Subject: Raised garden playhouse

Hello,

We sell garden play equipment and need a raised wooden playhouse with a slide. Parents want one thing that keeps several children of about 4 to 12 busy. It needs a small cabin, an open part of the deck, a ladder, a second and harder way up, a covered sandpit below, somewhere to draw with chalk, and a simple game for two. We expect to sell 3,000 a year at a middle price.

Up to five children of 50 kg will be on the deck at once, and one at a time on the ladder, the other way up or the slide. The deck may be at most 1.4 m above the lawn, with 850 mm clear below it. Deck edges need guarding to 650 mm, with no gap over 89 mm in a railing. The slide's sides must stand at least 90 mm above its bed. A child should be able to stand in the middle of the cabin, so 1.4 m of headroom there. Nobody may get locked in: 50 N at the middle of a door or window must open it.

Everything, including the slide and anything that opens, must fit a plot of 3 m by 4.5 m and stay under 3.1 m high. It is sold as a kit for two adults with ordinary tools. No item may be longer than 2.7 m, and no lift heavier than 25 kg. It stays out all year and must not blow over. EN 71 applies.

The maker has a timber shop with saws, moulders, routers, drilling and finishing. Its regular suppliers cover plastics moulding, sheet and tube metalwork, casting, turning, textiles, coating and hardware.

Regards

# The design

**Fitting the plot**

The plot decides the layout before strength does. I take a frame 1798 mm wide and 1998 mm deep, with the deck at 1190 mm. The slide needs about 2 m of ground. Off the side, with a steep ladder opposite, it would take 1979 + 1798 + 526 = 4303 mm of the plot's 4.5 m. That fits, but with under 0.2 m to spare, so it goes off the front. There it ends 2978 mm from the middle of the frame. The roof reaches 1051 mm the other way, so the whole is 4029 mm deep.

The ladder goes on the left. A stair at 45 degrees would reach 1174 mm out. With a right-hand window standing open, the width would be 899 + 1174 + 1133 = 3206 mm, which is too much. Stringers leaning 22 degrees from upright need only 526 mm, and the width becomes 2558 mm. The harder way up is a climbing wall at the same lean, beside the slide.

A cabin over the whole deck would leave nowhere to arrive. I keep it to the rear 1.19 m and leave a veranda about 0.76 m deep in front, where the ladder, wall, slide and door all meet.

The roof is lapped boards without seals, so I want a real slope: 30 degrees. A single slope over its 1940 mm width would rise 1120 mm above an eave at 2210 mm, to 3330 mm. A gable roof stops at 2787 mm with its ridge cap.

**Carrying five children**

All the framing is pine. It suits the timber shop, and a few sections cover most pieces: 76 x 76 and 76 x 50 posts, 24 mm planks, 35 mm scantlings and 16 mm boards. They are sawn to length, drilled in jigs and stained.

The floor boards are 16 mm thick. Across the full 1750 mm between the side beams, one child at mid-span would put about 61 MPa on an 84 mm board, so three 86 x 35 joists run front to rear at 450 mm centres. On the narrowest board, 74 mm wide, 500 N at mid-span gives 500 x 450 / 4 = 56 Nm, or about 18 MPa. Two joists would leave spans of 591 mm and about 23 MPa, more than I want in knotty pine.

The joists' worst case is five children huddled on a square metre in the middle. The centre joist then takes about 45 percent, 1125 N. That gives 562.5 x 0.725 = 408 Nm, and a joist 60 mm deep would see about 21 MPa once the floor screws' pilot holes are taken off. Sound pine should stand that for a short time, but the margin would depend on knots. At 86 mm deep it is 21 x (60 / 86)² = 10 MPa, still with a load test and sorted timber. Screws in end grain are a poor hold, so each joist end sits in a steel hanger with four screws into the beam.

With all 2500 N along the front edge and no help from the braces, an 86 x 24 front beam would see about 19 MPa at the bolt holes of the game uprights. So it is 134 mm deep, like the base boards: 19 x (86 / 134)² = 8 MPa. The rear beam carries as much when all five stand along the cabin's back wall, so it matches. Two M8 bolts at each post crossing carry the beams. In the corner posts the side and end beams' bolts cross 20 mm apart in height, so they miss each other. Their T-nuts are sunk in the wood and need no second spanner. Eight knee braces and the ring of base boards resist sway. Braces reaching 150 mm along post and beam would leave only 781 mm over the ends of the seats and caps. These reach 80 mm and lose 10 mm off their lower tips, which leaves 860 mm. A notch takes them round the rear posts' blocks, and the one behind the ladder shares a longer bolt with its front stringer.

The front posts are in two pieces, half-lapped over the height of the side beam. Below they are 76 mm square, above only 50 mm thick. Full posts would leave openings of 609 mm beside the game. The thinner ones leave 635 mm for a child to pass, ducking under the handrail 730 mm above the deck. At the slide, a filling board at each side narrows that to 432 mm, still wider than the slide's 424 mm. The upper posts also close sideways over the handrail's tenons once the lower posts stand.

**Getting up and down**

The four treads are 24 mm thick and sit 15 mm deep in grooves, so wood carries the child and screws only keep the joint shut. At mid-span 500 N gives 500 x 454 / 4 = 57 Nm, or 7 MPa. The rise is 259.5 mm between treads and 265.5 mm to the deck. From the top tread to the beam would be a 163 mm opening, a bad size for a head, so a board behind the stringers divides it.

The climbing wall has six boards with 77 mm between them. Each carries one polypropylene hold on two M6 bolts, so the hold can't twist. Four bent-tube handles flank the two ways up. A 500 N sideways pull on one levers over feet only 26 mm wide, which puts about 500 x 80 / 2 / 13 = 1500 N on each fixing. That is too much to ask of wood screws, so M8 bolts go right through the posts. The pair at the climbing wall sits 30 mm higher than the pair at the ladder, so the bolts miss each other in the corner post.

The slide is one hollow HDPE piece. At 3,000 a year rotational moulding suits its size, and it gives a closed body with rounded corners. The 5 mm skin puts it at roughly 14 kg. It is one even chute at 40 degrees between two bends. A wavy one of the same length would reach 61.5 degrees, and playground practice stops at 60. Its lip lies on the deck, and two screws hold it to the front beam. The 105 mm left at each side would let a foot go over the edge, so a 134 mm plank, lapped onto the post or game upright, fills each from the deck to the handrail.

**Cabin, game and sandpit**

Wall panels are tongued boards, 9 mm thick, on 16 mm frames, made up flat and screwed to the posts. The panes are 3 mm acrylic, cut from sheet. The half door and the window leaves have bought hinges and magnets instead of latches, so there is nothing to lock. An open side window's ledge is only 528 mm above the floor, so five upright bars stand inside each opening, with the knobs between them. The chalkboard is painted plywood beside the door.

The game is noughts and crosses: nine moulded rollers on three 12 mm steel rods. It also fills the guard between the climbing wall and the slide. Base boards 134 mm high hold the sand, seats and caps cover their edges, and a coated cloth lies over the top.

Bolts, T-nuts, screws, nails, hinges, magnets, angles, straps and joist hangers are all bought.

**Putting it up**

The posts, handrail, beams and base boards come first, then the sandpit's seats and cloth, the ladder, braces, hangers, joists, climbing wall and floor. The walls, gables, door, railing and side walls follow, then the handles, as one has its nuts inside the cabin and they are easier to reach before the roof is on. The upper roof panels and ridge cap go on as one, and the lower panels slide up under them. The game, the boards beside the slide and the slide come last.

**Check against the brief**

- Five children on the deck: to be tested, about 10 MPa in the centre joist and 18 MPa in the narrowest floor board.
- One child on the ladder, climbing wall or slide: to be tested. The treads see only 7 MPa.
- Deck height: met, 1190 mm.
- Clear below: met, 1086 mm from the ground to the joist hangers, and 860 mm from the ends of the seats and caps to the knee braces. Braces this short must still pass a sway test.
- Guarding to 650 mm: met at the handrail (765 mm) and side railing (766 mm), and at an open side window by the bars, which cross the whole height of the opening.
- Railing gaps: met, 53 mm between slats and posts, 73 mm under the bottom rail and 72 mm between the window bars. The slit left at each side of the slide is under 4 mm at the rim but widens to 21 mm at the deck, so it must still be checked for catching a cord or a finger. If it does, the boards must be cut from wider planks, with edges shaped to follow the slide's flanks.
- Slide sides: met, 106 mm.
- Headroom: met, about 1.5 m under the ridge over the width of a head.
- Opening force: met on the magnets' ratings. The door's 20 N at its edge is about 40 N at the middle, and a window needs about 28 N.
- Plot and height: met, 2558 x 4029 mm and 2787 mm.
- Longest item: met, the slide at about 2.45 m corner to corner.
- Heaviest lift: met, the slide at roughly 14 kg. The rear wall is about 11 kg.
- Two adults, ordinary tools: to be tested with a trial build.
- Wind: to be tested, with six ground stakes added on site.
- Weather: to be tested. Rain driven through the laps is possible. The posts, base boards, stringers and the sandpit's blocks and seat supports touch soil or damp sand, where stain alone won't stop rot. They need pine treated for ground contact (EN 335 use class 4), which isn't in the model yet.
- EN 71: to be tested.
- Price: not costed.

I'd show the test house two more things. The spaces around the rollers are 19 to 23 mm, so a finger can reach in beside a turning part; if it can be caught there, the rollers' size or spacing has to change. A child's full weight on the middle of a rod gives about 305 MPa if its ends merely rest, about the yield of cold-drawn S235; the 28 mm deep seats should relieve it, but by how much must be worked out before release. If that isn't enough, a 14 mm rod, with rollers, clips and seats to suit, sees 305 x (12 / 14)³ = 192 MPa.

design.py (build123d, millimetres) builds the pieces and their assembly, and ends with product, the parts list, where each made piece names the folder of its shop programs. Its other words: bodies: what moves as one, the first standing still; joins: how the copies of a body hold; joints: a tree, each at 0 in the pose drawn; stops: copies that meet at the end of a range; order: each copy with the way it comes from, and how far; show: about six seconds of the product at work; carries: the load of its use; yearly: how many are made in a year; spec: the ratings, loads, sizes and flows of such a product. Part 1 of 3:

FILE: design.py
"""Elevated wooden cubby house with a slide, a ladder and a climbing wall."""
from collections import defaultdict, namedtuple
from math import atan, cos, radians, sin, tan

from build123d import *


# ---- Frame
HALF_W, HALF_D = 875, 975  # to the posts' outer faces
POST, POST_THIN, POST_H, MID_Y = 76, 50, 2260, -176
PLANK, BOARD, BOARD_W, SCANTLING = 24, 16, 86, 35  # timber sections
BASE_H, BEAM_H, BEAM_TOP = 134, 86, 1174
JOIST_H, JOIST_X, JOIST_SCREW_Z = 86, (-450, 0, 450), (1129, 1159)  # joists
HANGER_W, HANGER_H, HANGER_L, HANGER_SCREW_X, HANGER_SCREW_Z = 84, 60, 40, 30, (16, 42)  # joist hangers
SIDE_BOLT_Z, END_BOLT_Z, BEAM_BOLT_PITCH = (24, 110), (36, 98), 40
BRACE_W, BRACE_REACH, BRACE_SEAT_D = 60, 80.5, 14  # knee braces at 45 degrees; one shares the ladder's front bolt
BRACE_TRIM, BRACE_NOTCH = 10, 28  # off the lower tip, and round the rear posts' blocks and nuts
FIT, END_PLAY, SWELL = 0.2, 0.8, 1.5  # in grooves and mortises: across a thickness, at a sawn end, across a board's width
OUT_X, OUT_Y = HALF_W + PLANK, HALF_D + PLANK
IN_X, IN_Y = HALF_W - POST, HALF_D - POST
POST_X, POST_Y, THIN_X = HALF_W - POST / 2, HALF_D - POST / 2, HALF_W - POST_THIN / 2
EDGE_X, EDGE_Y = HALF_W + PLANK / 2, HALF_D + PLANK / 2  # middle of the beams and base boards
BEAM_Z, DECK = BEAM_TOP - BEAM_H / 2, BEAM_TOP + BOARD
BEAM_BOLT_Z = (BEAM_Z - BEAM_BOLT_PITCH / 2, BEAM_Z + BEAM_BOLT_PITCH / 2)
UPPER_H = POST_H - BEAM_TOP + BEAM_H

# ---- Sandpit
SEAT_W, SUPPORT_X, SEAT_SCREW_X, CAP_BLOCK_W, COVER_T, COVER_GAP = 100, 309, (-550, 0, 550), 50, 1, 2
SHORT_CAP, LONG_CAP = 684, 1036

# ---- Floor
FLOOR_PITCH, FLOOR_SCREW, EDGE_W, EDGE_SCREW, CENTRE_L = 86.4, 22, 100, 117, 308
FLOOR_GAP = 2  # planed off each floor board, so that it can swell and drain
REAR_SCREW_X = (-675, -225, 225, 675)
BLOCK_L = 73  # blocks under the floor at the game uprights

# ---- Handrail, game and railing
RAIL_Z, TENON_L, TENON_W, MORTISE_R, RAIL_SCREW = 1920, 25, 40, 8, 12  # tenon
GAME_W, GAME_BAR_H, CARRIER_Z, GAME_BAR_Z, GAME_SCREW = 380, 60, (1377, RAIL_Z - BEAM_H / 2), 1262, 13
ROD_D, ROD_SEAT, ROD_X = 12, 28, (-95, 0, 95)  # seats of the rods
ROD_L = CARRIER_Z[1] - CARRIER_Z[0] - BEAM_H + 2 * ROD_SEAT - END_PLAY
CLIP_D, CLIP_T = 25, 0.3  # push-on washer over the top roller
ROLLER_PLAY = 0.4  # at each of a stack's four faces, so that it can grow in the sun; its weight really closes the lower three
ROLLER_D, ROLLER_H, ROLLER_WALL, ROLLER_BORE, HUB_D, HUB_H = 75, 130, 2.5, 12.6, 42, 7
SLEEVE_D, SLEEVE_OUT, RIBS, RIB_Z, RIB_TIP = 17.5, 1, 4, 25, 1  # the roller's open underside
RAILING_W, RAILING_T, RAILING_H, RAILING_L, RAILING_Z = 50, 30, 835, 600, (88, 751)
RAILING_SCREWS = [(0, 45), (13, 288), (13, 531), (0, 795)]
SLAT_Y, SLAT_SEAT, SLAT_R = (-204, -68, 68, 204), 16, 4  # mortises
UPRIGHT_X, UPRIGHT_H = (GAME_W - SCANTLING) / 2, RAIL_Z - BEAM_TOP + BEAM_H
UPRIGHT_Z, GAME_Y = RAIL_Z - UPRIGHT_H / 2, -HALF_D + PLANK / 2
NOTCHES = [(GAME_BAR_Z, GAME_BAR_H), *((z, BEAM_H) for z in CARRIER_Z)]
EDGE_L, HANDRAIL_L = HALF_W - POST_THIN - GAME_W / 2, 2 * (HALF_W - POST_THIN + TENON_L)
OPENING_X = GAME_W / 2 + EDGE_L / 2

# ---- Ladder and climbing wall
LEAN, STRINGER_TOP, BOLT_SEAT_D = 22, 52, 20
LADDER_Y, LADDER_W, LADDER_BOARD_Z = -574, 524, 990
TREAD_Z, TREAD_SEAT, TREAD_SCREW = [134 + 259.5 * k for k in range(4)], 15, 22
CLIMB_W, CLIMB_PITCH, CLIMB_DROP, CLIMB_SCREW, CLIMB_CAP_W = 608, 211, 4, 50, 60
HOLD_X, HOLD_Y, HOLD_BOLT, HOLD_T, HOLD_R, HOLD_EDGE_R = 120, 6, 17, 16, 6, 4
HOLD_WALL, HOLD_SEAT, HOLD_SEAT_D, HOLD_BOSS_D, HOLD_HOLE = 3, 5, 13, 12.5, 6.5  # cored from behind
HOLD_OUTLINE = [(-36, 48), (-42, 14), (-50, -1), (-44, -30), (-9, -25), (0, -41), (20, -42), (35, -18), (55, 5), (45, 36), (10, 23), (-12, 26)]
STRINGER_L, STRINGER_LEVEL = BEAM_TOP / cos(radians(LEAN)), BOARD_W / cos(radians(LEAN))
REACH = BEAM_TOP * tan(radians(LEAN)) + STRINGER_TOP  # from the beam to the toe
SLOPE = Rot(0, LEAN - 90, 0)  # turns a stringer from lying to leaning
TREAD_SPOTS = [(z * tan(radians(LEAN)) + STRINGER_LEVEL / 2, 0, z) for z in TREAD_Z]

# ---- Slide
SLIDE_W, SLIDE_H, SLIDE_BELLY, SLIDE_RIM, SLIDE_BED, SLIDE_SIDE = 428, 180, 374, 30, 216, 106
BELLY_R, RIM_R, BED_R, SLIDE_EDGE_R = 50, 11, 40, 6
SLIDE_WALL, SLIDE_INNER_R, STEP_R = 5, 4, 2
LIP_L, LIP_T = 46, 20  # lip thick enough to stay hollow
LIP_SCREW, LIP_ACCESS = 80, 14  # the screws clamp the lower skin, through holes too wide to trap a finger
SLIDE_START, SLIDE_END = 75, 135
CHUTE_R, CHUTE_SLOPE, CHUTE_L = 655, 40, 1306  # radius of the rim in the top bend, then the straight part
SLIDE_TOP = DECK + LIP_T + SLIDE_SIDE
SLIDE_BOARD_X, SLIDE_BOARD_H = 216 + BASE_H / 2, RAIL_Z + SCANTLING - DECK  # boards beside the slide
SLIDE_BOARD_EDGE, SLIDE_BOARD_Z, SLIDE_BOARD_RAIL = 52, (22, 124, 310, 470, 620), (10, 50)  # their screws, clear of the game's bars

# ---- Wall panels: x along the wall, -y outward from the posts' face, z up from the deck
WALL_H, CLAD_T, CLAD_W, ROWS, FRAME_W = 1000, 9, 81, 11, 60
TONGUE_T, TONGUE_H, GROOVE_T, GROOVE_H, VEE = 3, 6, 3.4, 7.5, 2.5  # tongue and groove
SIDE_L, SIDE_Y, SIDE_SCREW_X, SIDE_SCREW_Z, STRIP_L = 1240, 380, 582, (30, 300, 700, 970), 1187
FRONT_L, END_SCREW_Z = 628, (22, 500, 978)
NAIL_D, NAIL_L, NAIL_Z, NAIL_IN, NAIL_EDGE = 1.6, 22, 58, 16, 10  # nails
ANGLE_X, ANGLE_W, ANGLE_H, ANGLE_L, ANGLE_BOLT, PLATE_T = 290, 30, 45, 38, (23, 32), 2
STRAP_W, STRAP_L, STRAP_SCREW, FRONT_STRAP_X, REAR_STRAP_X = 16, 100, (15, 38), (-277, 277), (-560, 0, 560)
WALL_T, FRAME_Y = CLAD_T + BOARD, -CLAD_T - BOARD / 2
FRONT_Y, FRONT_X, TOP_W = MID_Y - POST / 2, HALF_W - FRONT_L / 2, WALL_H - ROWS * CLAD_W

# ---- Windows, chalkboard and door
WINDOW_Z, WINDOW_ROWS = 689, range(6, 11)
WINDOW_W, WINDOW_H, TRIM_W, WINDOW_CUT = 565, 448, 50, 261
SASH_W, SASH_BAR_W, SASH_GAP, HINGE_GAP, MEETING_GAP = 24, 22, 1.5, 3, 2
PANE_T, PANE_GROOVE, PANE_SEAT, PANE_LAP = 3, 3.5, 6, 5.5  # glazing grooves
BUTT_L, BUTT_T, BUTT_D, BUTT_PIN, BUTT_OUT, BUTT_Z, BUTT_SCREW = 50, 1.4, 6, 3, 3.2, 114.5, 15
KNOB_X, KNOB_D, KNOB_NECK, KNOB_H, KNOB_RIM, KNOB_EDGE = 48, 26, 16, 24, 9, 2
LEDGE_L, LEDGE_Z, LEDGE_SCREW_X, LEDGE_SCREW_Z = 500, 178, (-210, -70, 70, 210), 185  # stops behind the sashes
STRIKE_D, STRIKE_T, STRIKE_Z = 16, 1.5, 148
WINDOW_BAR_X = [2 * k * KNOB_X for k in range(-2, 3)]  # the knobs come between the bars
LATCH_W, LATCH_H, LATCH_T, LATCH_FOOT, LATCH_SCREW, EAR_T = 46, 20, 16, 70, 29, 3  # window catch
FIXED_W, FIXED_H, FIXED_FRAME, MUNTIN_W, FIXED_CUT = 426, 472, 36, 25, 190
CHALK, CHALK_Z, CHALK_T, CHALK_FRAME = 500, 628, 4, 25
POCKET_AT, POCKET_W, POCKET_H, POCKET_BACK, POCKET_D, POCKET_WALL, POCKET_R = (-170, 412), 56, 60, 120, 20, 2.5, 8
DOOR_ROWS, DOOR_FRAME, DOOR_GAP, FINGER_GAP = 8, 50, 4, 12  # gaps: under and beside the door, and along its hinges
DOOR_SCREW_IN, DOOR_SCREW_Z = 31, (20, 62)  # two screws in each end of a board keep the door square
DOOR_STOP_L, DOOR_STOP_Z, DOOR_STOP_LAP, DOOR_STOP_SCREW, DOOR_STOP_PITCH = 400, 354, 12, 18, 162
TEE_L, TEE_W, TEE_FLAP, TEE_H, TEE_D, TEE_PIN, TEE_OUT = 58, 25, 30, 54, 9, 5, 6
TEE_STRAP_SCREWS, TEE_FLAP_SCREWS = [(16, 6), (27, -6), (47, 0)], [(-17, z) for z in (-18, 0, 18)]
CATCH_W, CATCH_H, CATCH_D, CATCH_EAR, CATCH_Z, CATCH_GAP, CATCH_SCREW = 25, 36, 18, 54, 617, 2.5, (-5, 22)
DOOR_SWING, SASH_SWING, HINGE_PLAY, PIN_GRIP = 180, 180, 0.1, 0.04  # swings to flat along the wall; the leaves touch it a little further on
SASH_H, SASH_EDGE = WINDOW_H - 2 * TRIM_W - 2 * SASH_GAP, WINDOW_W / 2 - TRIM_W - HINGE_GAP
SASH_L = SASH_EDGE - MEETING_GAP / 2 - 2 * SASH_W
SASH_LIGHT = (SASH_H - 2 * SASH_W - SASH_BAR_W) / 2
FIXED_L, MUNTIN_L = FIXED_W - 2 * FIXED_FRAME, (FIXED_H - 2 * FIXED_FRAME - MUNTIN_W) / 2
FIXED_LIGHT, DOOR_H, JAMB_X = (FIXED_L - MUNTIN_W) / 2, DOOR_ROWS * CLAD_W, HALF_W - FRONT_L
DOOR_W, DOOR_X = 2 * JAMB_X - DOOR_GAP - FINGER_GAP, (FINGER_GAP - DOOR_GAP) / 2

# ---- Gables and roof
PITCH, APEX, EAVE_X, GABLE_BOLT_Z, APEX_SCREW = 30, 2767, 958, 2226, 15
GABLE_T, GABLE_ROWS, GABLE_NAIL_Z = 12, (0, 90, 214, 338, 462), (25, 55)
RING_D, RING_BORE, RING_T, RING_Z = 310, 250, 6, 256  # round window
ROOF_L, ROOF_Y, ROOF_SLOPE, ROOF_COVER = 2086, 8, 1114, 122.5
ROOF_W, ROOF_BUTT, ROOF_TIP, REBATE_W, REBATE_H, HEAD_SUNK = 133, 10, 4, 12, 4.7, 0.2  # rebate
BATTEN_SET, BATTEN_SCREW, RAFTER_SCREW, MID_BATTEN_Y, MID_BATTEN_L, MID_SCREW = 20, (43, 100), 71, (-610, 390), 330, 50
RIDGE_W, RIDGE_T, RIDGE_SCREW_X, RIDGE_SCREW = 36, 14, (-900, -450, 0, 450, 900), 23  # screws from below
EAVE_Z, PANEL_W = DECK + WALL_H, 3 * ROOF_COVER
GABLE_H, GABLE_TIP = APEX - EAVE_Z, APEX - EAVE_Z - EAVE_X * tan(radians(PITCH))
GABLE_Y = (FRONT_Y - GABLE_T - PLANK / 2, HALF_D + GABLE_T + PLANK / 2)
TOP_BATTEN_L = ROOF_SLOPE - 2 * PANEL_W - BATTEN_SET

# ---- Grab handles
GRIP_D, GRIP_WALL, GRIP_SPAN, GRIP_OUT, GRIP_R, GRIP_Z, GRIP_Y = 19, 1.2, 174, 80, 38, 1555, -932  # wall of the tube
FOOT_W, FOOT_T, FOOT_SCREW, FOOT_HOLE = 26, 4, 22, 8.5
GRIP_STAGGER = 30  # lifts the climbing wall's handles, so that the bolts miss in the corner post

# ---- Fasteners
PILOT = {3: 2, 3.5: 2.4, 4: 2.7, 5: 3.3, 6: 4}  # for wood screws in softwood
CLEAR, NUT_L, NUT_FLANGE_T, OVERRUN, DRILL_POINT = 0.5, 15, 1.5, 8, 0.3
WASHER_T = {6: 1.2, 8: 1.4}  # NF E 25-511 lock washers, narrow series
NUT_FLANGE = {6: 17, 8: 22}

LEFT, RIGHT, FRONT, BACK, DOWN, UP = (-1, 0, 0), (1, 0, 0), (0, -1, 0), (0, 1, 0), (0, 0, -1), (0, 0, 1)
SIDES, HAND, HALF_TURN = (-1, 1), {-1: "left", 1: "right"}, {-1: Rot(0, 0, 0), 1: Rot(0, 0, 180)}
STANDING = (Align.CENTER, Align.CENTER, Align.MIN)
UPSIDE = {-1: Rot(0, 0, 0), 1: Rot(0, 180, 0)}

# ======== Layout: every copy's place, in the order of assembly ========
Fixing = namedtuple("Fixing", "head at length clear last sink")  # last: the hole where it ends; sink: its countersink
Drilling = namedtuple("Drilling", "mouth d depth sink")
PLACES, HOLES, BODIES = defaultdict(list), {}, {"frame": []}
FIXINGS, GROUPS, JOINS, JOINTS, STOPS = [], [], [], [], []


class Unit:
    """A sub-assembly in its own frame. "way" is the side from which a piece or screw comes."""

    def __init__(self, frame=Location()):
        self.frame, self.steps, self.copies = frame, [], []

    def at(self, frame):
        view = Unit(self.frame * frame)
        view.steps, view.copies = self.steps, self.copies
        return view

    def point(self, spot):
        return (self.frame * Pos(spot)).position

    def step(self, names, way, travel, via=None, **more):
        way = self.point(way) - self.frame.position
        self.steps.append({"put": names, **({"path": [way * travel, via]} if via else {"from": way, "travel": travel}), **more})

    def place(self, name, spot):
        PLACES[name].append(self.frame * (spot if isinstance(spot, Location) else Pos(spot)))
        self.copies.append(f"{name}-{len(PLACES[name])}")
        return self.copies[-1]

    def put(self, name, way, *spots, travel=40):
        names = [self.place(name, spot) for spot in spots]
        for copy in names:
            self.step([copy], way, travel)
        return names

    def add(self, unit, way, travel=40, **more):
        GROUPS.append({"group": f"unit {len(GROUPS) + 1}", "steps": unit.steps})
        self.step(["@" + GROUPS[-1]["group"]], way, travel, **more)

    def drive(self, name, way, points, travel, holes=None, lift=0, **more):
        heads = [Plane(point, z_dir=way).location for point in points]
        names = [self.place(name, head * Pos(0, 0, lift)) for head in heads]
        self.step(names, way, travel, **more)
        FIXINGS.extend(Fixing(self.frame * head, tuple(self.point(head.position)), *holes) for head in heads if holes)
        return names

    def nail(self, points):
        self.drive("Nail", BACK, [(x, 0, z) for x, z in points], NAIL_L + 2)

    def screw(self, d, length, way, points, kind="Screw", out=2, **more):
        return self.drive(f"{kind} {d}x{length}", way, points, length + out, (length, d + CLEAR, PILOT[d], 2 * d * (kind == "Screw")), **more)

    def bolt(self, d, length, grip, way, points):
        """A button-head bolt through a lock washer, into a flanged nut whose barrel is sunk in the last piece."""
        self.drive(f"T nut M{d}", -Vector(way), [Vector(point) - Vector(way) * grip for point in points], 100)
        self.drive(f"Washer M{d}", way, points, 30)
        self.drive(f"Bolt M{d}x{length}", way, points, length + 2, (grip, 9 if d == 8 else d + 2, d + 2, 0), WASHER_T[d])


def hinge(name, copies, at, axis, limits=None, **more):
    BODIES[name] = copies
    JOINTS.append({"name": name, "type": "hinge", "on": "frame", "moves": name, "at": at, "axis": axis, **({"range": limits} if limits else {}), **more})


def build_frame():
    for s in SIDES:
        house.put(f"Rear post {HAND[s]}", UP, (s * POST_X, POST_Y, POST_H / 2))
        house.put(f"Lower post {HAND[s]}", UP, Pos(s * POST_X, -POST_Y, BEAM_TOP / 2) * HALF_TURN[s])
        house.put(f"Middle post {HAND[s]}", UP, (s * THIN_X, MID_Y, POST_H / 2))
    house.put("Handrail", UP, (0, -POST_Y, RAIL_Z + SCANTLING / 2))
    for s in SIDES:
        house.put(f"Upper post {HAND[s]}", (s, 0, 0), Pos(s * THIN_X, -POST_Y, POST_H - UPPER_H / 2) * HALF_TURN[s])
        house.screw(5, 60, (s, 0, 0), [(s * HALF_W, -POST_Y, RAIL_Z + SCANTLING / 2)])
    for s, beam in zip(SIDES, ("Front beam", "Rear beam")):
        end = house.at(HALF_TURN[s])
        end.put("End base board", FRONT, (0, -EDGE_Y, BASE_H / 2))
        end.put(beam, FRONT, (0, -EDGE_Y, BEAM_TOP - BASE_H / 2))
        end.bolt(8, 100, PLANK + POST, FRONT, [(t * POST_X, -OUT_Y, z) for t in SIDES for z in END_BOLT_Z])
        end.bolt(8, 100, PLANK + POST, FRONT, [(t * POST_X + u * POST / 4, -OUT_Y, BEAM_Z) for t in SIDES for u in SIDES])
    for s in SIDES:
        out = (s, 0, 0)
        house.put("Side base board", out, (s * EDGE_X, 0, BASE_H / 2))
        house.put(f"Side beam {HAND[s]}", out, (s * EDGE_X, 0, BEAM_Z))
        house.put("Post block", (-s, 0, 0), (s * (IN_X - PLANK / 2), POST_Y, BEAM_Z), (s * (HALF_W - POST_THIN - PLANK / 2), MID_Y, BEAM_Z))
        house.bolt(8, 100, PLANK + POST, out, [(s * OUT_X, t * POST_Y, z) for t in SIDES for z in SIDE_BOLT_Z])
        house.bolt(8, 70, PLANK + POST_THIN, out, [(s * OUT_X, MID_Y, z) for z in SIDE_BOLT_Z])
        for y, length, grip in (-POST_Y, 100, POST), (MID_Y, 100, POST_THIN + PLANK), (POST_Y, 120, POST + PLANK):
            house.bolt(8, length, PLANK + grip, out, [(s * OUT_X, y, z) for z in BEAM_BOLT_Z])
    for s in SIDES:
        house.put(f"Game upright {HAND[s]}", BACK, (s * UPRIGHT_X, -POST_Y, UPRIGHT_Z), travel=90)
        house.bolt(8, 100, PLANK + POST, FRONT, [(s * UPRIGHT_X, -OUT_Y, z) for z in BEAM_BOLT_Z])
        house.screw(4, 60, UP, [(s * UPRIGHT_X, PLANK / 2 - POST_Y + t * RAIL_SCREW, RAIL_Z + SCANTLING) for t in SIDES])


def build_sandpit():
    for s in SIDES:
        end = house.at(HALF_TURN[s])
        end.put("Seat support", BACK, *[(t * SUPPORT_X, BOARD_W / 2 - HALF_D, BASE_H / 2) for t in SIDES])
        end.screw(4, 50, FRONT, [(t * SUPPORT_X, -OUT_Y, z) for t in SIDES for z in END_BOLT_Z])
        block_x, block_y = IN_X - POST / 2, PLANK / 2 - HALF_D  # blocks under the seats and caps
        end.put("Seat block", UP, *[(t * block_x, block_y, BASE_H / 2) for t in SIDES], travel=150)
        end.screw(4, 40, BACK, [(t * block_x, PLANK - HALF_D, z) for t in SIDES for z in END_BOLT_Z])
        end.put("Seat", UP, (0, SEAT_W / 2 - OUT_Y, BASE_H + PLANK / 2))
        spots = [(x, -EDGE_Y) for x in SEAT_SCREW_X] + [(t * x, y) for t in SIDES for x, y in ((block_x, block_y), (SUPPORT_X, -IN_Y - PLANK))]
        end.screw(4, 50, UP, [(x, y, BASE_H + PLANK) for x, y in spots])
    for s in SIDES:
        for name, length, y in ("Short cap", SHORT_CAP, (FRONT_Y - IN_Y) / 2), ("Long cap", LONG_CAP, (FRONT_Y + POST + IN_Y) / 2):
            cap = house.at(Pos(s * HALF_W, y, 0) * HALF_TURN[s])
            ends = [t * (length - CAP_BLOCK_W) / 2 for t in SIDES]
            cap.put("Cap block", UP, *[(PLANK / 2, e, BASE_H / 2) for e in ends], travel=150)
            cap.screw(4, 40, RIGHT, [(PLANK, e, z) for e in ends for z in END_BOLT_Z])
            cap.put(name, UP, (POST / 2 - PLANK, 0, BASE_H + PLANK / 2))
            cap.screw(4, 50, UP, [(t * PLANK / 2, e, BASE_H + PLANK) for e in ends for t in SIDES] + [(-PLANK / 2, 0, BASE_H + PLANK)])
    cover, = house.put("Cover", UP, (0, 0, BASE_H + PLANK))
    JOINS.extend([cover, f"{name}-{k}", "rests"] for name in ("Seat", "Short cap", "Long cap") for k in (1, 2))  # it is also tied at six points


def bolt_stringers(unit, width, sides=SIDES):
    unit.bolt(8, 60, SCANTLING + PLANK, LEFT, [(REACH - SCANTLING, s * (width - SCANTLING) / 2, BEAM_Z) for s in sides])

def build_ladder():
    ladder, y = Unit(Pos(-OUT_X - REACH, LADDER_Y, 0)), (LADDER_W - SCANTLING) / 2
    ladder.put("Ladder stringer front", UP, Pos(0, -y, 0) * SLOPE)
    ladder.put("Tread", BACK, *TREAD_SPOTS)
    ladder.put("Ladder stringer rear", BACK, Pos(0, y, 0) * SLOPE)
    for s in SIDES:
        ladder.screw(4, 50, (0, s, 0), [(x + t * TREAD_SCREW, s * LADDER_W / 2, z) for x, _, z in TREAD_SPOTS for t in SIDES])
    back = ladder.at(Pos(LADDER_BOARD_Z * tan(radians(LEAN)) + STRINGER_LEVEL, 0, LADDER_BOARD_Z) * SLOPE)
    back.put("Ladder board", DOWN, (0, 0, -BOARD / 2))
    back.screw(4, 50, DOWN, [(t * TREAD_SCREW, s * y, -BOARD) for s in SIDES for t in SIDES])
    house.add(ladder, LEFT)
    bolt_stringers(house.at(ladder.frame), LADDER_W, SIDES[1:])  # the front stringer shares a knee brace's bolt

def build_climbing_wall():
    wall, y = house.at(Pos(-(GAME_W + CLIMB_W) / 2, -OUT_Y - REACH, 0) * Rot(0, 0, 90)), (CLIMB_W - SCANTLING) / 2
    wall.put("Climbing stringer", LEFT, *[Pos(0, s * y, 0) * SLOPE for s in SIDES])
    bolt_stringers(wall, CLIMB_W)
    for k, s in enumerate(SIDES * 3):
        row = wall.at(SLOPE * Pos(STRINGER_L - CLIMB_DROP - BASE_H / 2 - k * CLIMB_PITCH, 0, BOARD) * Rot(0, 0, -90))
        board = Unit(row.frame)
        board.put("Climbing board", UP, Pos(0, 0, -BOARD / 2) * HALF_TURN[s])
        board.put("Climbing hold", UP, (s * HOLD_X, -s * HOLD_Y, 0))
        board.bolt(6, 25, HOLD_T - HOLD_SEAT + BOARD, UP, [(s * HOLD_X + t * HOLD_BOLT, -s * HOLD_Y, HOLD_T - HOLD_SEAT) for t in SIDES])
        row.add(board, UP)
        row.screw(4, 35, UP, [(t * y, u * CLIMB_SCREW, 0) for t in SIDES for u in SIDES])
    wall.put("Climbing cap", UP, (REACH - CLIMB_CAP_W / 2, 0, DECK - BOARD / 2))
    wall.screw(4, 35, UP, [(REACH - STRINGER_TOP / 2, s * y, DECK) for s in SIDES])


def lay(name, x, y, screws, turn=Rot(0, 0, 0)):
    board = house.at(Pos(x, y, DECK) * turn)
    board.put(name, UP, (0, 0, -BOARD / 2))
    board.screw(4, 35, UP, [(u, v, 0) for u, v in screws])


def build_bracing():
    for s in SIDES:
        for t in SIDES:
            for x, y, turn, hand in (IN_X, HALF_D - SCANTLING / 2, 90 + 90 * s, -s * t), (HALF_W - SCANTLING / 2, IN_Y, -90 * t, s * t):
                brace = house.at(Pos(s * x, t * y, BEAM_Z) * Rot(0, 0, turn))
                brace.put("Knee brace", (0, -hand, 0), Pos(0, 0, -BRACE_REACH) * Rot(0, -45, 0), travel=120)
                length, extra = (90, SCANTLING) if (s, t, y) == (-1, -1, IN_Y) else (60, 0)  # through the ladder's front stringer too
                brace.bolt(8, length, PLANK + SCANTLING + extra, (0, hand, 0), [(BRACE_REACH, hand * (SCANTLING / 2 + PLANK + extra), 0)])
                brace.screw(6, 60, RIGHT, [(PLANK, 0, -BRACE_REACH)], out=102, via=brace.point((160, -hand * 100, 0)) - brace.frame.position)
    for s in SIDES:
        end = house.at(HALF_TURN[s])
        end.put("Joist hanger", BACK, *[(x, -HALF_D, BEAM_TOP - JOIST_H) for x in JOIST_X], travel=100)
        end.screw(3.5, 20, BACK, [(x + t * HANGER_SCREW_X, PLATE_T - HALF_D, BEAM_TOP - JOIST_H + z) for x in JOIST_X for t in SIDES for z in HANGER_SCREW_Z], via=(0, -s * 100, 0))
    house.put("Joist", UP, *[(x, 0, BEAM_TOP - JOIST_H / 2) for x in JOIST_X], travel=100)
    for s in SIDES:
        house.screw(5, 60, (0, s, 0), [(x, s * OUT_Y, z) for x in JOIST_X for z in JOIST_SCREW_Z])


def build_floor():
    for s in SIDES:
        for t in SIDES:
            block = house.at(Pos(s * UPRIGHT_X + t * (SCANTLING + PLANK) / 2, -POST_Y, BEAM_Z) * HALF_TURN[t])
            block.put("Upright block", UP, (0, 0, 0), travel=90)
            block.screw(4, 50, LEFT, [(-PLANK / 2, y, 0) for y in (-FLOOR_SCREW, FLOOR_SCREW / 3)], via=(0, 150, 0))

    def ends(x, y=0):
        return [(s * x, y + t * FLOOR_SCREW) for s in SIDES for t in SIDES]

    across = [(x, 0) for x in JOIST_X]
    inset, over_beam = EDGE_Y - POST_Y - (EDGE_W - POST) / 2, (EDGE_W - POST) / 2
    for s in SIDES:
        lay(f"Edge board {HAND[s]}", s * OPENING_X, EDGE_W / 2 - OUT_Y, ends((EDGE_L - PLANK) / 2, over_beam) + [(t * EDGE_SCREW, -inset) for t in SIDES])
        lay("Filler", s * EDGE_X, MID_Y, [(0, t * FLOOR_SCREW) for t in SIDES])
        lay("Filler", s * POST_X, EDGE_Y, [(0, t * FLOOR_SCREW) for t in SIDES], Rot(0, 0, 90))
        lay("Corner filler", s * EDGE_X, OUT_Y - EDGE_W / 2, [(0, t * (FLOOR_SCREW + over_beam)) for t in SIDES])
    lay("Centre board", 0, EDGE_W / 2 - OUT_Y, ends(UPRIGHT_X - (SCANTLING + PLANK) / 2, over_beam))
    lay("Rear floor board", 0, OUT_Y - EDGE_W / 2, ends(IN_X - PLANK / 2, -over_beam) + [(x, inset) for x in REAR_SCREW_X])
    lay("Post floor board", 0, MID_Y, ends(HALF_W - POST_THIN - PLANK / 2) + across)
    lay("Narrow floor board", 0, POST / 2 - IN_Y, ends(EDGE_X) + across)
    lay("Threshold board", 0, FRONT_Y - BOARD_W / 2, ends(EDGE_X) + across)
    for start, count in (POST - IN_Y, 6), (FRONT_Y + POST, 12):
        for k in range(count):
            lay("Floor board", 0, start + (k + 0.5) * FLOOR_PITCH, ends(EDGE_X) + across)


def frame_panel(wall, length, stiles, rails):
    for s, stile, rail in zip(SIDES, stiles, rails):
        wall.put(stile, FRONT, Pos(s * (length - FRAME_W) / 2, FRAME_Y, WALL_H / 2) * UPSIDE[s])
        wall.put(rail, FRONT, (0, FRAME_Y, WALL_H / 2 + s * (WALL_H - FRAME_W) / 2))


def clad(wall, rows, length, height=WALL_H, hand=-1, cut=0, screwed=False):
    """Fixes boards to the back of a panel's frame. Beside a window, a row is two short boards."""
    for k, name in enumerate(rows):
        turns = [HALF_TURN[s] * Pos(-cut, 0, 0) for s in SIDES] if "short" in name else [HALF_TURN[hand]]
        wall.put(name, UP, *[Pos(0, -CLAD_T / 2, k * CLAD_W) * turn for turn in turns], travel=10)
    stiles = [(s * (length / 2 - NAIL_IN), k * CLAD_W + NAIL_Z) for k in range(len(rows)) for s in SIDES]
    if screwed:
        wall.screw(3.5, 20, BACK, [(s * (length / 2 - DOOR_SCREW_IN), 0, k * CLAD_W + z) for k in range(len(rows)) for z in DOOR_SCREW_Z for s in SIDES])
    wall.nail(([] if screwed else stiles) + [(s * length / 5, z) for s in SIDES for z in (FRAME_W / 2, height - FRAME_W / 2)])


def wall_rows(kind, bottom="", window=False):
    return [f"{kind} {bottom if k == 0 else 'short ' * (window and k in WINDOW_ROWS)}board" for k in range(ROWS)] + [f"{kind} top board"]


def window_nails(cut, width, height):
    return [(s * (cut + NAIL_IN), k * CLAD_W + NAIL_Z) for s in SIDES for k in WINDOW_ROWS] + [
        (t * width / 4, WINDOW_Z + s * (height / 2 - NAIL_EDGE)) for s in SIDES for t in SIDES]


def hang_sash(wall, s, name, stop):
    """One leaf of a side window, on two loose-pin hinges."""
    jamb = wall.at(Pos(0, FRAME_Y, WINDOW_Z) * UPSIDE[s])
    sash, middle, bar_z = Unit(jamb.frame), SASH_W + SASH_L / 2 - SASH_EDGE, (SASH_H - SASH_W) / 2
    sash.put("Sash bar", UP, (middle, 0, 0))
    for t in SIDES:
        sash.put("Sash pane", (0, 0, t), Pos(middle, 0, t * (SASH_BAR_W + SASH_LIGHT) / 2) * Rot(90, 0, 0))
        sash.put("Sash rail", (0, 0, t), Pos(middle, 0, t * bar_z) * UPSIDE[t])
    for t, stile in zip(SIDES, ("Hinge stile", "Meeting stile")):
        edge, = sash.put(stile, (t, 0, 0), Pos(middle + t * (SASH_L + SASH_W) / 2, 0, 0) * UPSIDE[t] * Rot(0, 90, 0))
        sash.screw(3, 40, (t, 0, 0), [(middle + t * (SASH_L / 2 + SASH_W), 0, z) for z in (-bar_z, 0, bar_z)])
    sash.put("Knob", BACK, Pos(-KNOB_X, BOARD / 2, 0) * Rot(-90, 0, 0))
    sash.screw(4, 35, FRONT, [(-KNOB_X, -BOARD / 2, 0)])
    strike = [(-(SASH_W + MEETING_GAP) / 2, BOARD / 2 + STRIKE_T, s * STRIKE_Z)]
    sash.drive("Strike plate", BACK, strike, 10)
    sash.screw(3, 10, BACK, strike)
    x, y = -SASH_EDGE - HINGE_GAP / 2, -BOARD / 2 - BUTT_OUT
    knuckles = [(x, y, t * BUTT_Z) for t in SIDES]
    for unit, leaf, t in (sash, "Butt hinge sash leaf", -1), (jamb, "Butt hinge frame leaf", 1):
        leaves = unit.put(leaf, (t, 0, 0), *knuckles)
        unit.screw(3, 16, (t, 0, 0), [(x - t * (HINGE_GAP / 2 - BUTT_T), 0, z + u * BUTT_SCREW) for *_, z in knuckles for u in SIDES])
    pivot = sash.point((x, y, 0))
    jamb.add(sash, FRONT, turn={"at": pivot, "axis": (0, 0, s), "angle": 90})
    pins = jamb.put("Butt hinge pin", (0, 0, -s), *[Pos(k) * UPSIDE[s] for k in knuckles], travel=BUTT_L + 5)
    JOINS.extend([pin, leaf, "press"] for pin, leaf in zip(pins, leaves))
    hinge(name, sash.copies, pivot, (0, 0, s), [0, SASH_SWING], holds_by="hand")
    STOPS.append({"joint": name, "at": 0, "between": [edge, stop]})


def build_side_wall(s):
    wall, sill = Unit(Pos(s * HALF_W, SIDE_Y, DECK) * Rot(0, 0, s * 90)), WINDOW_Z - WINDOW_H / 2
    frame_panel(wall, SIDE_L, ("Side stile", "Handle stile" if s < 0 else "Side stile"), ("Side rail", "Side rail"))
    wall.put("Side batten", FRONT, (0, FRAME_Y, (FRAME_W + sill) / 2))
    for t in SIDES:
        wall.put("Window rail", FRONT, Pos(0, FRAME_Y, WINDOW_Z + t * (WINDOW_H - TRIM_W) / 2) * UPSIDE[t])
        wall.put("Window jamb", FRONT, Pos(t * (WINDOW_W - TRIM_W) / 2, FRAME_Y, WINDOW_Z) * UPSIDE[t] * Rot(0, 90, 0))
    clad(wall, wall_rows("Side", window=True), SIDE_L, cut=WINDOW_CUT)
    wall.nail(window_nails(WINDOW_CUT, WINDOW_W, WINDOW_H) + [(0, k * CLAD_W + NAIL_Z) for k in range(1, WINDOW_ROWS[0] - 1)])
    stops = wall.put("Window stop", BACK, *[Pos(0, PLANK / 2 - CLAD_T, WINDOW_Z + t * LEDGE_Z) * UPSIDE[t] for t in SIDES])
    wall.screw(4, 35, BACK, [(x, PLANK - CLAD_T, WINDOW_Z + t * LEDGE_SCREW_Z) for x in LEDGE_SCREW_X for t in SIDES])
    ledge = wall.at(Pos(0, STRIKE_T + LATCH_T / 2 - CLAD_T, WINDOW_Z - LEDGE_Z + SCANTLING / 2))
    ledge.put("Window catch", BACK, (0, 0, 0))
    ledge.screw(3, 16, UP, [(t * LATCH_SCREW, 0, EAR_T) for t in SIDES])
    wall.put("Window bar", BACK, *[(x, 1.5 * PLANK - CLAD_T, WINDOW_Z) for x in WINDOW_BAR_X])
    wall.screw(4, 40, BACK, [(x, 2 * PLANK - CLAD_T, WINDOW_Z + t * LEDGE_Z) for x in WINDOW_BAR_X for t in SIDES])
    for t in SIDES:
        hang_sash(wall, t, f"{HAND[s]} {'rear' if t == s else 'front'} sash", stops[0])
    posts = mount(wall, [(t * SIDE_SCREW_X, z) for t in SIDES for z in SIDE_SCREW_Z])
    posts.put("Top strip", FRONT, (0, -PLANK / 2, WALL_H + SCANTLING / 2))
    posts.screw(4, 50, FRONT, [(t * (SIDE_L / 2 - FRAME_W), -PLANK, WALL_H + SCANTLING / 2) for t in SIDES])


def mount(wall, screws):
    """Stands a panel on the deck and screws it to the posts."""
    posts = house.at(wall.frame)
    posts.add(wall, FRONT)
    posts.screw(4, 50, FRONT, [(x, -WALL_T, z) for x, z in screws])
    return posts


def floor_angle(x, y, side=-1):
    angle, (out, up) = house.at(Pos(x, y, DECK) * HALF_TURN[side]), ANGLE_BOLT
    angle.put("Floor angle", FRONT, (0, 0, 0))
    angle.bolt(6, 25, PLATE_T + WALL_T, FRONT, [(0, -PLATE_T, up)])
    angle.bolt(6, 16, PLATE_T + BOARD, UP, [(0, -out, PLATE_T)])


def build_rear_wall():
    wall, battens = Unit(Pos(0, HALF_D, DECK) * HALF_TURN[1]), (-ANGLE_X, ANGLE_X)
    frame_panel(wall, 2 * HALF_W, ("Corner stile", "Corner stile"), ("Rear bottom rail", "Rear top rail"))
    wall.put("Rear batten", FRONT, *[(x, FRAME_Y, WALL_H / 2) for x in battens])
    clad(wall, wall_rows("Rear", "bottom "), 2 * HALF_W)
    wall.nail([(x, k * CLAD_W + NAIL_Z) for x in battens for k in range(1, ROWS)])
    mount(wall, [(s * (HALF_W - FRAME_W / 2), z) for s in SIDES for z in END_SCREW_Z])
    for x in battens:
        floor_angle(x, HALF_D)


def build_chalkboard_wall():
    wall, edge = Unit(Pos(-FRONT_X, FRONT_Y, DECK)), (CHALK - CHALK_FRAME) / 2
    frame_panel(wall, FRONT_L, ("Corner stile", "Hinge jamb"), ("Front rail", "Front rail"))
    clad(wall, wall_rows("Front", "bottom "), FRONT_L)
    board, = wall.put("Chalkboard", FRONT, (0, -CLAD_T - CHALK_T / 2, CHALK_Z))
    wall.put("Chalk stile", FRONT, *[(s * edge, FRAME_Y - CHALK_T / 2, CHALK_Z) for s in SIDES])
    wall.put("Chalk rail", FRONT, *[(0, FRAME_Y - CHALK_T / 2, CHALK_Z + s * edge) for s in SIDES])
    wall.nail([(s * edge, k * CLAD_W + NAIL_Z) for s in SIDES for k in (5, 7, 9)] + [(t * CHALK / 3, CHALK_Z + s * edge) for s in SIDES for t in SIDES])
    pocket, = wall.put("Chalk pocket", FRONT, Pos(POCKET_AT[0], -CLAD_T - CHALK_T, POCKET_AT[1]) * Rot(90, 0, 0))
    JOINS.append([pocket, board, "glue"])  # self-adhesive back
    mount(wall, [((FRAME_W - FRONT_L) / 2, z) for z in END_SCREW_Z])


def build_window_wall():
    wall = Unit(Pos(FRONT_X, FRONT_Y, DECK))
    window = wall.at(Pos(0, FRAME_Y, WINDOW_Z))
    window.put("Transom", UP, (0, 0, 0))
    for s in SIDES:
        z = s * (MUNTIN_W + MUNTIN_L) / 2
        window.put("Muntin", (0, 0, s), Pos(0, 0, z) * Rot(0, 90, 0))
        for t in SIDES:
            window.put("Fixed pane", (t, 0, s), Pos(t * (MUNTIN_W + FIXED_LIGHT) / 2, 0, z) * Rot(90, 0, 0))
        window.put("Fixed rail", (0, 0, s), Pos(0, 0, s * (FIXED_H - FIXED_FRAME) / 2) * UPSIDE[s])
        window.screw(4, 60, (0, 0, s), [(0, 0, s * FIXED_H / 2)])
    for s in SIDES:
        window.put("Fixed stile", (s, 0, 0), Pos(s * (FIXED_W - FIXED_FRAME) / 2, 0, 0) * UPSIDE[s] * Rot(0, 90, 0))
        window.screw(4, 60, (s, 0, 0), [(s * FIXED_W / 2, 0, 0)])
    frame_panel(wall, FRONT_L, ("Catch jamb", "Railing stile"), ("Front rail", "Front rail"))
    clad(wall, wall_rows("Front", "bottom ", window=True), FRONT_L, hand=1, cut=FIXED_CUT)
    wall.nail(window_nails(FIXED_CUT, FIXED_W, FIXED_H))
    mount(wall, [((FRONT_L - FRAME_W) / 2, z) for z in END_SCREW_Z])
    floor_angle(-ANGLE_X, FRONT_Y, 1)  # inside the cabin, clear of the door's swing
    floor_angle(ANGLE_X, FRONT_Y - WALL_T)


def build_door():
    batten = house.at(Pos(JAMB_X, FRONT_Y, DECK + DOOR_STOP_Z))
    stop, = batten.put("Door stop", BACK, (FRAME_W / 2 - DOOR_GAP - DOOR_STOP_LAP, BOARD / 2, 0))
    batten.screw(4, 35, BACK, [(DOOR_STOP_SCREW, BOARD, k * DOOR_STOP_PITCH) for k in (-1, 0, 1)])
    door = Unit(Pos(DOOR_X, FRONT_Y, DECK + DOOR_GAP))
    opening, levels = house.at(door.frame), (DOOR_FRAME / 2, DOOR_H - DOOR_FRAME / 2)
    for s, stile, z in zip(SIDES, ("Door hinge stile", "Door catch stile"), levels):
        door.put(stile, FRONT, (s * (DOOR_W - DOOR_FRAME) / 2, FRAME_Y, DOOR_H / 2))
        door.put("Door rail", FRONT, (0, FRAME_Y, z))
    clad(door, ["Door board"] * (DOOR_ROWS - 1) + ["Door top board"], DOOR_W, DOOR_H, screwed=True)
    for s, unit in zip(SIDES, (door, opening)):
        case = unit.at(Pos((DOOR_W + DOOR_GAP) / 2 + s * (CATCH_W + CATCH_GAP) / 2, -WALL_T, CATCH_Z) * UPSIDE[s])
        case.put("Door catch", FRONT, (0, 0, 0))
        case.screw(3, 16, FRONT, [(CATCH_SCREW[0], -EAR_T, t * CATCH_SCREW[1]) for t in SIDES])
    opening.add(door, FRONT)
    x, y = -(DOOR_W + FINGER_GAP) / 2, -WALL_T - TEE_OUT
    for z in levels:
        pair = [opening.place(name, (x, y, z)) for name in ("Tee hinge flap", "Tee hinge strap")]
        opening.step(pair, FRONT, 40)
        opening.screw(3, 16, FRONT, [(x + u, -WALL_T - PLATE_T, z + v) for u, v in TEE_FLAP_SCREWS])
        door.copies += pair[1:] + opening.screw(3, 16, FRONT, [(x + u, -WALL_T - PLATE_T, z + v) for u, v in TEE_STRAP_SCREWS])
    hinge("door", door.copies, door.point((x, y, 0)), DOWN, [0, DOOR_SWING], holds_by="hand")
    STOPS.append({"joint": "door", "at": 0, "between": ["Door board-5", stop]})


def build_railing():
    railing = Unit(Pos(THIN_X, -IN_Y + RAILING_T + RAILING_L / 2, DECK))
    railing.put("Railing rail", UP, (0, 0, RAILING_Z[0]))
    railing.put("Slat", UP, *[(0, y, sum(RAILING_Z) / 2) for y in SLAT_Y])
    railing.put("Railing rail", UP, Pos(0, 0, RAILING_Z[1]) * UPSIDE[1])
    for s in SIDES:
        end = railing.at(HALF_TURN[-s])
        end.put("Railing post", BACK, (0, (RAILING_L + RAILING_T) / 2, RAILING_H / 2))
        end.screw(5, 60, BACK, [(t * RAIL_SCREW, RAILING_L / 2 + RAILING_T, z) for t in SIDES for z in RAILING_Z])
    house.add(railing, RIGHT, 70)
    for s, length in zip(SIDES, (60, 80)):
        house.at(railing.frame * HALF_TURN[-s]).screw(4, length, FRONT, [(x, RAILING_L / 2, z) for x, z in RAILING_SCREWS])

def build_gable(frame, rows, straps):
    gable = Unit(frame)
    gable.put("Gable rafter", FRONT, *[Pos(0, -GABLE_T - PLANK / 2, GABLE_H) * HALF_TURN[s] * Rot(0, PITCH, 0) for s in SIDES])
    for name, z in zip(rows, GABLE_ROWS):
        gable.put(name, UP, *[Pos(0, -GABLE_T / 2, z) * HALF_TURN[s] for s in (SIDES if "half" in name else SIDES[:1])], travel=10)
    middle = GABLE_H - BEAM_H / 2 / cos(radians(PITCH))
    gable.nail([(s * (middle - z - up) / tan(radians(PITCH)), z + up) for s in SIDES for z in GABLE_ROWS for up in GABLE_NAIL_Z])
    if straps == FRONT_STRAP_X:
        ring = gable.at(Pos(0, -GABLE_T - RING_T, RING_Z) * Rot(90, 0, 0))
        ring.put("Window ring", UP, (0, 0, 0))
        ring.screw(3, 16, UP, [spot.position for spot in PolarLocations((RING_D + RING_BORE) / 4, 4, 45).local_locations])
    posts = house.at(frame)
    posts.add(gable, FRONT)
    posts.bolt(8, 110, PLANK + GABLE_T + POST, FRONT, [(s * THIN_X, -GABLE_T - PLANK, GABLE_BOLT_Z - EAVE_Z) for s in SIDES])
    posts.put("Gable strap", BACK, *[(x, PLATE_T / 2, 0) for x in straps])
    posts.screw(3, 10, BACK, [(x, PLATE_T, z) for x in straps for z in STRAP_SCREW])
    posts.screw(3.5, 20, BACK, [(x, PLATE_T, -z) for x in straps for z in STRAP_SCREW])


def roof_top(y):
    """Thickness of a bevelled roof board at y from its butt."""
    return ROOF_BUTT - (ROOF_BUTT - ROOF_TIP) * y / ROOF_W

def roof_panel(s, k, parent, way):
    """Three lapped boards on battens; k counts up from the eave."""
    panel = Unit(Pos(0, ROOF_Y, APEX) * HALF_TURN[-s] * Rot(0, PITCH, 0) * Rot(0, 0, 90))
    ends, middles = [t * (ROOF_L - SCANTLING) / 2 for t in SIDES], [s * (y - ROOF_Y) for y in MID_BATTEN_Y]
    butts = [k * PANEL_W + j * ROOF_COVER - ROOF_SLOPE for j in range(3)]
    if k < 2:
        panel.put("End batten", UP, *[(x, butts[0] + BATTEN_SET + PANEL_W / 2, -PLANK / 2) for x in ends])
    else:
        panel.put("Top batten", UP, *[Pos(x, 0, 0) * Rot(0, 0, -90) for x in ends])
    panel.put("Middle batten", UP, *[(x, butts[0] + BATTEN_SET + MID_BATTEN_L / 2, -BOARD / 2) for x in middles])
    for j, y in enumerate(butts):
        panel.put(f"{'Top roof' if j == k == 2 else 'Roof'} board {HAND[s]}", UP, (0, y, 0))
    spots = [(x, v) for x in ends for v in BATTEN_SCREW] + [(x, MID_SCREW) for x in middles]
    panel.screw(3.5, 20, UP, [(x, y + v, roof_top(v) - HEAD_SUNK) for y in butts for x, v in spots])
    parent.at(panel.frame).add(panel, way)
    return panel.frame, [(s * (y - ROOF_Y), b + RAFTER_SCREW, roof_top(RAFTER_SCREW) - HEAD_SUNK) for y in (-EDGE_Y, *GABLE_Y) for b in butts]


def build_roof():
    for s in SIDES:
        rafter = Pos(0, -EDGE_Y, APEX) * HALF_TURN[-s] * Rot(0, PITCH, 0)
        house.put(f"Front rafter {HAND[s]}", FRONT, rafter)
        house.bolt(8, 100, PLANK + POST, FRONT, [(s * THIN_X, -OUT_Y, GABLE_BOLT_Z)])
    house.at(rafter).screw(4, 60, UP, [(APEX_SCREW, 0, 0)])
    crown = Unit()  # the upper panels and the ridge cap go on as one; the lower panels slide up under them
    panels = [roof_panel(s, 2, crown, UP) for s in SIDES]
    crown.put("Ridge cap", UP, Pos(0, ROOF_Y, APEX) * Rot(0, 0, 90))
    for slope, _ in panels:
        crown.at(slope).screw(3, 16, DOWN, [(x, -RIDGE_SCREW, 0) for x in RIDGE_SCREW_X])
    house.add(crown, UP)
    panels += [roof_panel(s, k, house, FRONT) for s in SIDES for k in (1, 0)]
    for slope, screws in panels:
        house.at(slope).screw(4, 35, UP, screws)


def build_game():
    game, bottom = Unit(Pos(0, GAME_Y, 0)), CARRIER_Z[0] + BEAM_H / 2
    first, pitch = bottom + ROLLER_PLAY, ROLLER_H + ROLLER_PLAY
    game.put("Rod carrier", UP, (0, 0, CARRIER_Z[0]))
    for x in ROD_X:
        rod, = game.put("Rod", UP, (x, 0, bottom - ROD_SEAT + END_PLAY / 2))
        for roller in game.put("Roller", UP, *[(x, 0, first + k * pitch) for k in range(3)], travel=ROD_L):
            hinge(roller.lower().replace("-", " "), [roller], game.point((x, 0, bottom)), UP)  # friction on its end face stops it
        clip, = game.put("Rod clip", UP, (x, 0, first + 3 * pitch), travel=ROD_L)
        JOINS.append([clip, rod, "clamp"])
    game.put("Rod carrier", UP, Pos(0, 0, CARRIER_Z[1]) * UPSIDE[1])
    house.add(game, FRONT, 90)
    house.put("Game bar", FRONT, (0, GAME_Y, GAME_BAR_Z))
    house.screw(4, 50, FRONT, [(s * UPRIGHT_X, -HALF_D, z + t * GAME_SCREW) for s in SIDES for t in SIDES for z, _ in NOTCHES])


def build_handles():
    high = GRIP_Z + GRIP_STAGGER
    for x, y, z, way, length, depth in (
            (-HALF_W - WALL_T, SIDE_Y - SIDE_SCREW_X, GRIP_Z, LEFT, 80, WALL_T + POST_THIN), (-HALF_W, GRIP_Y, GRIP_Z, LEFT, 50, POST_THIN),
            (-THIN_X, -HALF_D, high, FRONT, 80, POST), (-UPRIGHT_X, -HALF_D, high, FRONT, 80, POST)):
        handle = Unit(Plane((x, y, z), x_dir=UP, z_dir=way).location)
        feet = handle.put("Handle foot", UP, *[HALF_TURN[s] * Pos(GRIP_SPAN / 2, 0, 0) for s in SIDES])
        bow, = handle.put("Handle bow", UP, (0, 0, 0))
        JOINS.extend([bow, foot, "weld"] for foot in feet)
        face = house.at(handle.frame)
        face.add(handle, UP)
        face.bolt(8, length, FOOT_T + depth, UP, [(s * (GRIP_SPAN / 2 + FOOT_SCREW), 0, FOOT_T) for s in SIDES])


def build_slide_boards():
    for s in SIDES:
        board = house.at(Pos(OPENING_X + s * SLIDE_BOARD_X, -OUT_Y, DECK))
        board.put(f"Slide board {HAND[s]}", FRONT, (0, PLANK / 2, SLIDE_BOARD_H / 2))
        board.screw(5, 60, FRONT, [(s * SLIDE_BOARD_EDGE, 0, z) for z in SLIDE_BOARD_Z] + [(-s * x, 0, SLIDE_BOARD_H - SCANTLING / 2) for x in SLIDE_BOARD_RAIL])


house = Unit()
build_frame()
build_sandpit()
build_ladder()
build_bracing()
build_climbing_wall()
build_floor()
build_rear_wall()
build_chalkboard_wall()
build_window_wall()
build_gable(Pos(0, HALF_D, EAVE_Z) * HALF_TURN[1], ["Rear gable foot", "Rear gable lower", "Rear gable middle", "Rear gable upper", "Gable peak"], REAR_STRAP_X)
build_gable(Pos(0, FRONT_Y, EAVE_Z), ["Front gable foot", "Front gable lower", "Front gable half", "Front gable upper", "Gable peak"], FRONT_STRAP_X)
build_door()
build_railing()
build_side_wall(-1)
build_side_wall(1)  # like the left wall
build_handles()  # before the roof closes the cabin over their nuts
build_roof()
build_game()
build_slide_boards()
house.put("Slide", UP, (OPENING_X, -OUT_Y, 0))
house.screw(6, 50, UP, [(OPENING_X + s * LIP_SCREW, -EDGE_Y, DECK + SLIDE_WALL) for s in SIDES], "Pan screw", via=(0, 0, SLIDE_SIDE))


# ======== Features that the timber pieces share ========
def drill(name, piece):
    """Drills a piece for the fixings of all its copies: clearance where one passes, a pilot where it ends. Fills HOLES for the jig."""
    blank, found = piece.part, {}
    for place in PLACES[name]:
        room = blank.moved(place).bounding_box()
        for fixing in FIXINGS:
            if all(low - fixing.length < v < high + fixing.length for low, v, high in zip(room.min, fixing.at, room.max)):
                head = Plane(place.inverse() * fixing.head)
                run = [(head.origin - point).dot(head.z_dir) for point, _ in blank.find_intersection_points(Axis(head.origin, head.z_dir))]
                if run and max(run) > 0.1 and min(run) < fixing.length - 0.1:
                    enters, leaves = max(min(run), 0), max(run)
                    depth = leaves - enters + OVERRUN if leaves < fixing.length + 0.1 else fixing.length - enters + 1
                    d, sink = fixing.clear if leaves < fixing.length - 0.1 else fixing.last, fixing.sink * (enters < 0.1)
                    middle = head.offset(-(enters + min(leaves, fixing.length)) / 2).origin
                    found[tuple(round(v + 0.01, 1) for v in middle)] = Drilling(head.offset(-enters), d, round(depth, 1), sink)
    HOLES[name] = list(found.values())
    for d, depth, sink in {hole[1:] for hole in HOLES[name]}:
        with Locations(*[hole.mouth.location for hole in HOLES[name] if hole[1:] == (d, depth, sink)]):
            CounterSinkHole(d / 2, sink / 2, depth, 90) if sink else Hole(d / 2, depth)


def timber(name, x, y, z, cuts=()):
    """A sawn length about its middle, less its notches and rebates, each (centre, size)."""
    with BuildPart() as piece:
        Box(x, y, z)
        for centre, size in cuts:
            with Locations(centre):
                Box(*size, mode=Mode.SUBTRACT)
        drill(name, piece)
    return piece.part


def moulding(name, section, start, end):
    """A length of a moulded section, along x."""
    with BuildPart() as piece:
        with BuildSketch(Plane.YZ.offset(start)):
            Polygon(*section, align=None)
        extrude(amount=end - start, dir=RIGHT)
        drill(name, piece)
    return piece.part


def shaped(name, outline, thickness):
    """A length along x whose ends are cut on the slant."""
    with BuildPart() as piece:
        with BuildSketch(Plane.XZ):
            Polygon(*outline, align=None)
        extrude(amount=thickness / 2, both=True)
        drill(name, piece)
    return piece.part


def clad_section(width=CLAD_W, tongue=True, t=CLAD_T):
    top = [(t / 2, width - SWELL - VEE), (t / 2 - VEE, width - SWELL), (TONGUE_T / 2, width - SWELL), (TONGUE_T / 2, width + TONGUE_H)]
    half = [(GROOVE_T / 2, GROOVE_H), (GROOVE_T / 2, 0), (t / 2, 0), *(top if tongue else [(t / 2, width)])]
    return half + [(-y, z) for y, z in reversed(half)]


def sash_section(width, both=False):
    edge = [(BOARD / 2, width / 2), (PANE_GROOVE / 2, width / 2), (PANE_GROOVE / 2, width / 2 - PANE_SEAT)]
    edge += [(-y, z) for y, z in reversed(edge)]
    return edge + [(-y, -z) for y, z in (edge if both else edge[::5])]


def gable_section(row):
    return clad_section((*GABLE_ROWS, GABLE_H)[row + 1] - GABLE_ROWS[row], row + 1 < len(GABLE_ROWS), GABLE_T)


def ridge_section():
    bevel = atan((ROOF_BUTT - ROOF_TIP) / ROOF_W)
    a = radians(PITCH) - bevel  # slope of the roof boards' faces
    under = roof_top(ROOF_SLOPE - 8 * ROOF_COVER) * cos(bevel) / cos(a)
    edge = [(RIDGE_W, under - RIDGE_W * tan(a)), (RIDGE_W + RIDGE_T * sin(a), under - RIDGE_W * tan(a) + RIDGE_T * cos(a))]
    return [(0, under), *edge, (0, under + RIDGE_T / cos(a)), *((-y, z) for y, z in reversed(edge))]


def mitred(length):
    return [(-length / 2, -TRIM_W / 2), (length / 2, -TRIM_W / 2), (length / 2 - TRIM_W, TRIM_W / 2), (TRIM_W - length / 2, TRIM_W / 2)]


def lying(corners, slope):
    """An outline as it stands in the house, turned down to lie along x."""
    return [(x * cos(radians(slope)) + z * sin(radians(slope)), z * cos(radians(slope)) - x * sin(radians(slope))) for x, z in corners]


CLAD, TOP_CLAD = clad_section(), clad_section(TOP_W, tongue=False)
TOP_BATTEN = [(0, 0), (PLANK * tan(radians(PITCH)), -PLANK), (TOP_BATTEN_L, -PLANK), (TOP_BATTEN_L, 0)]
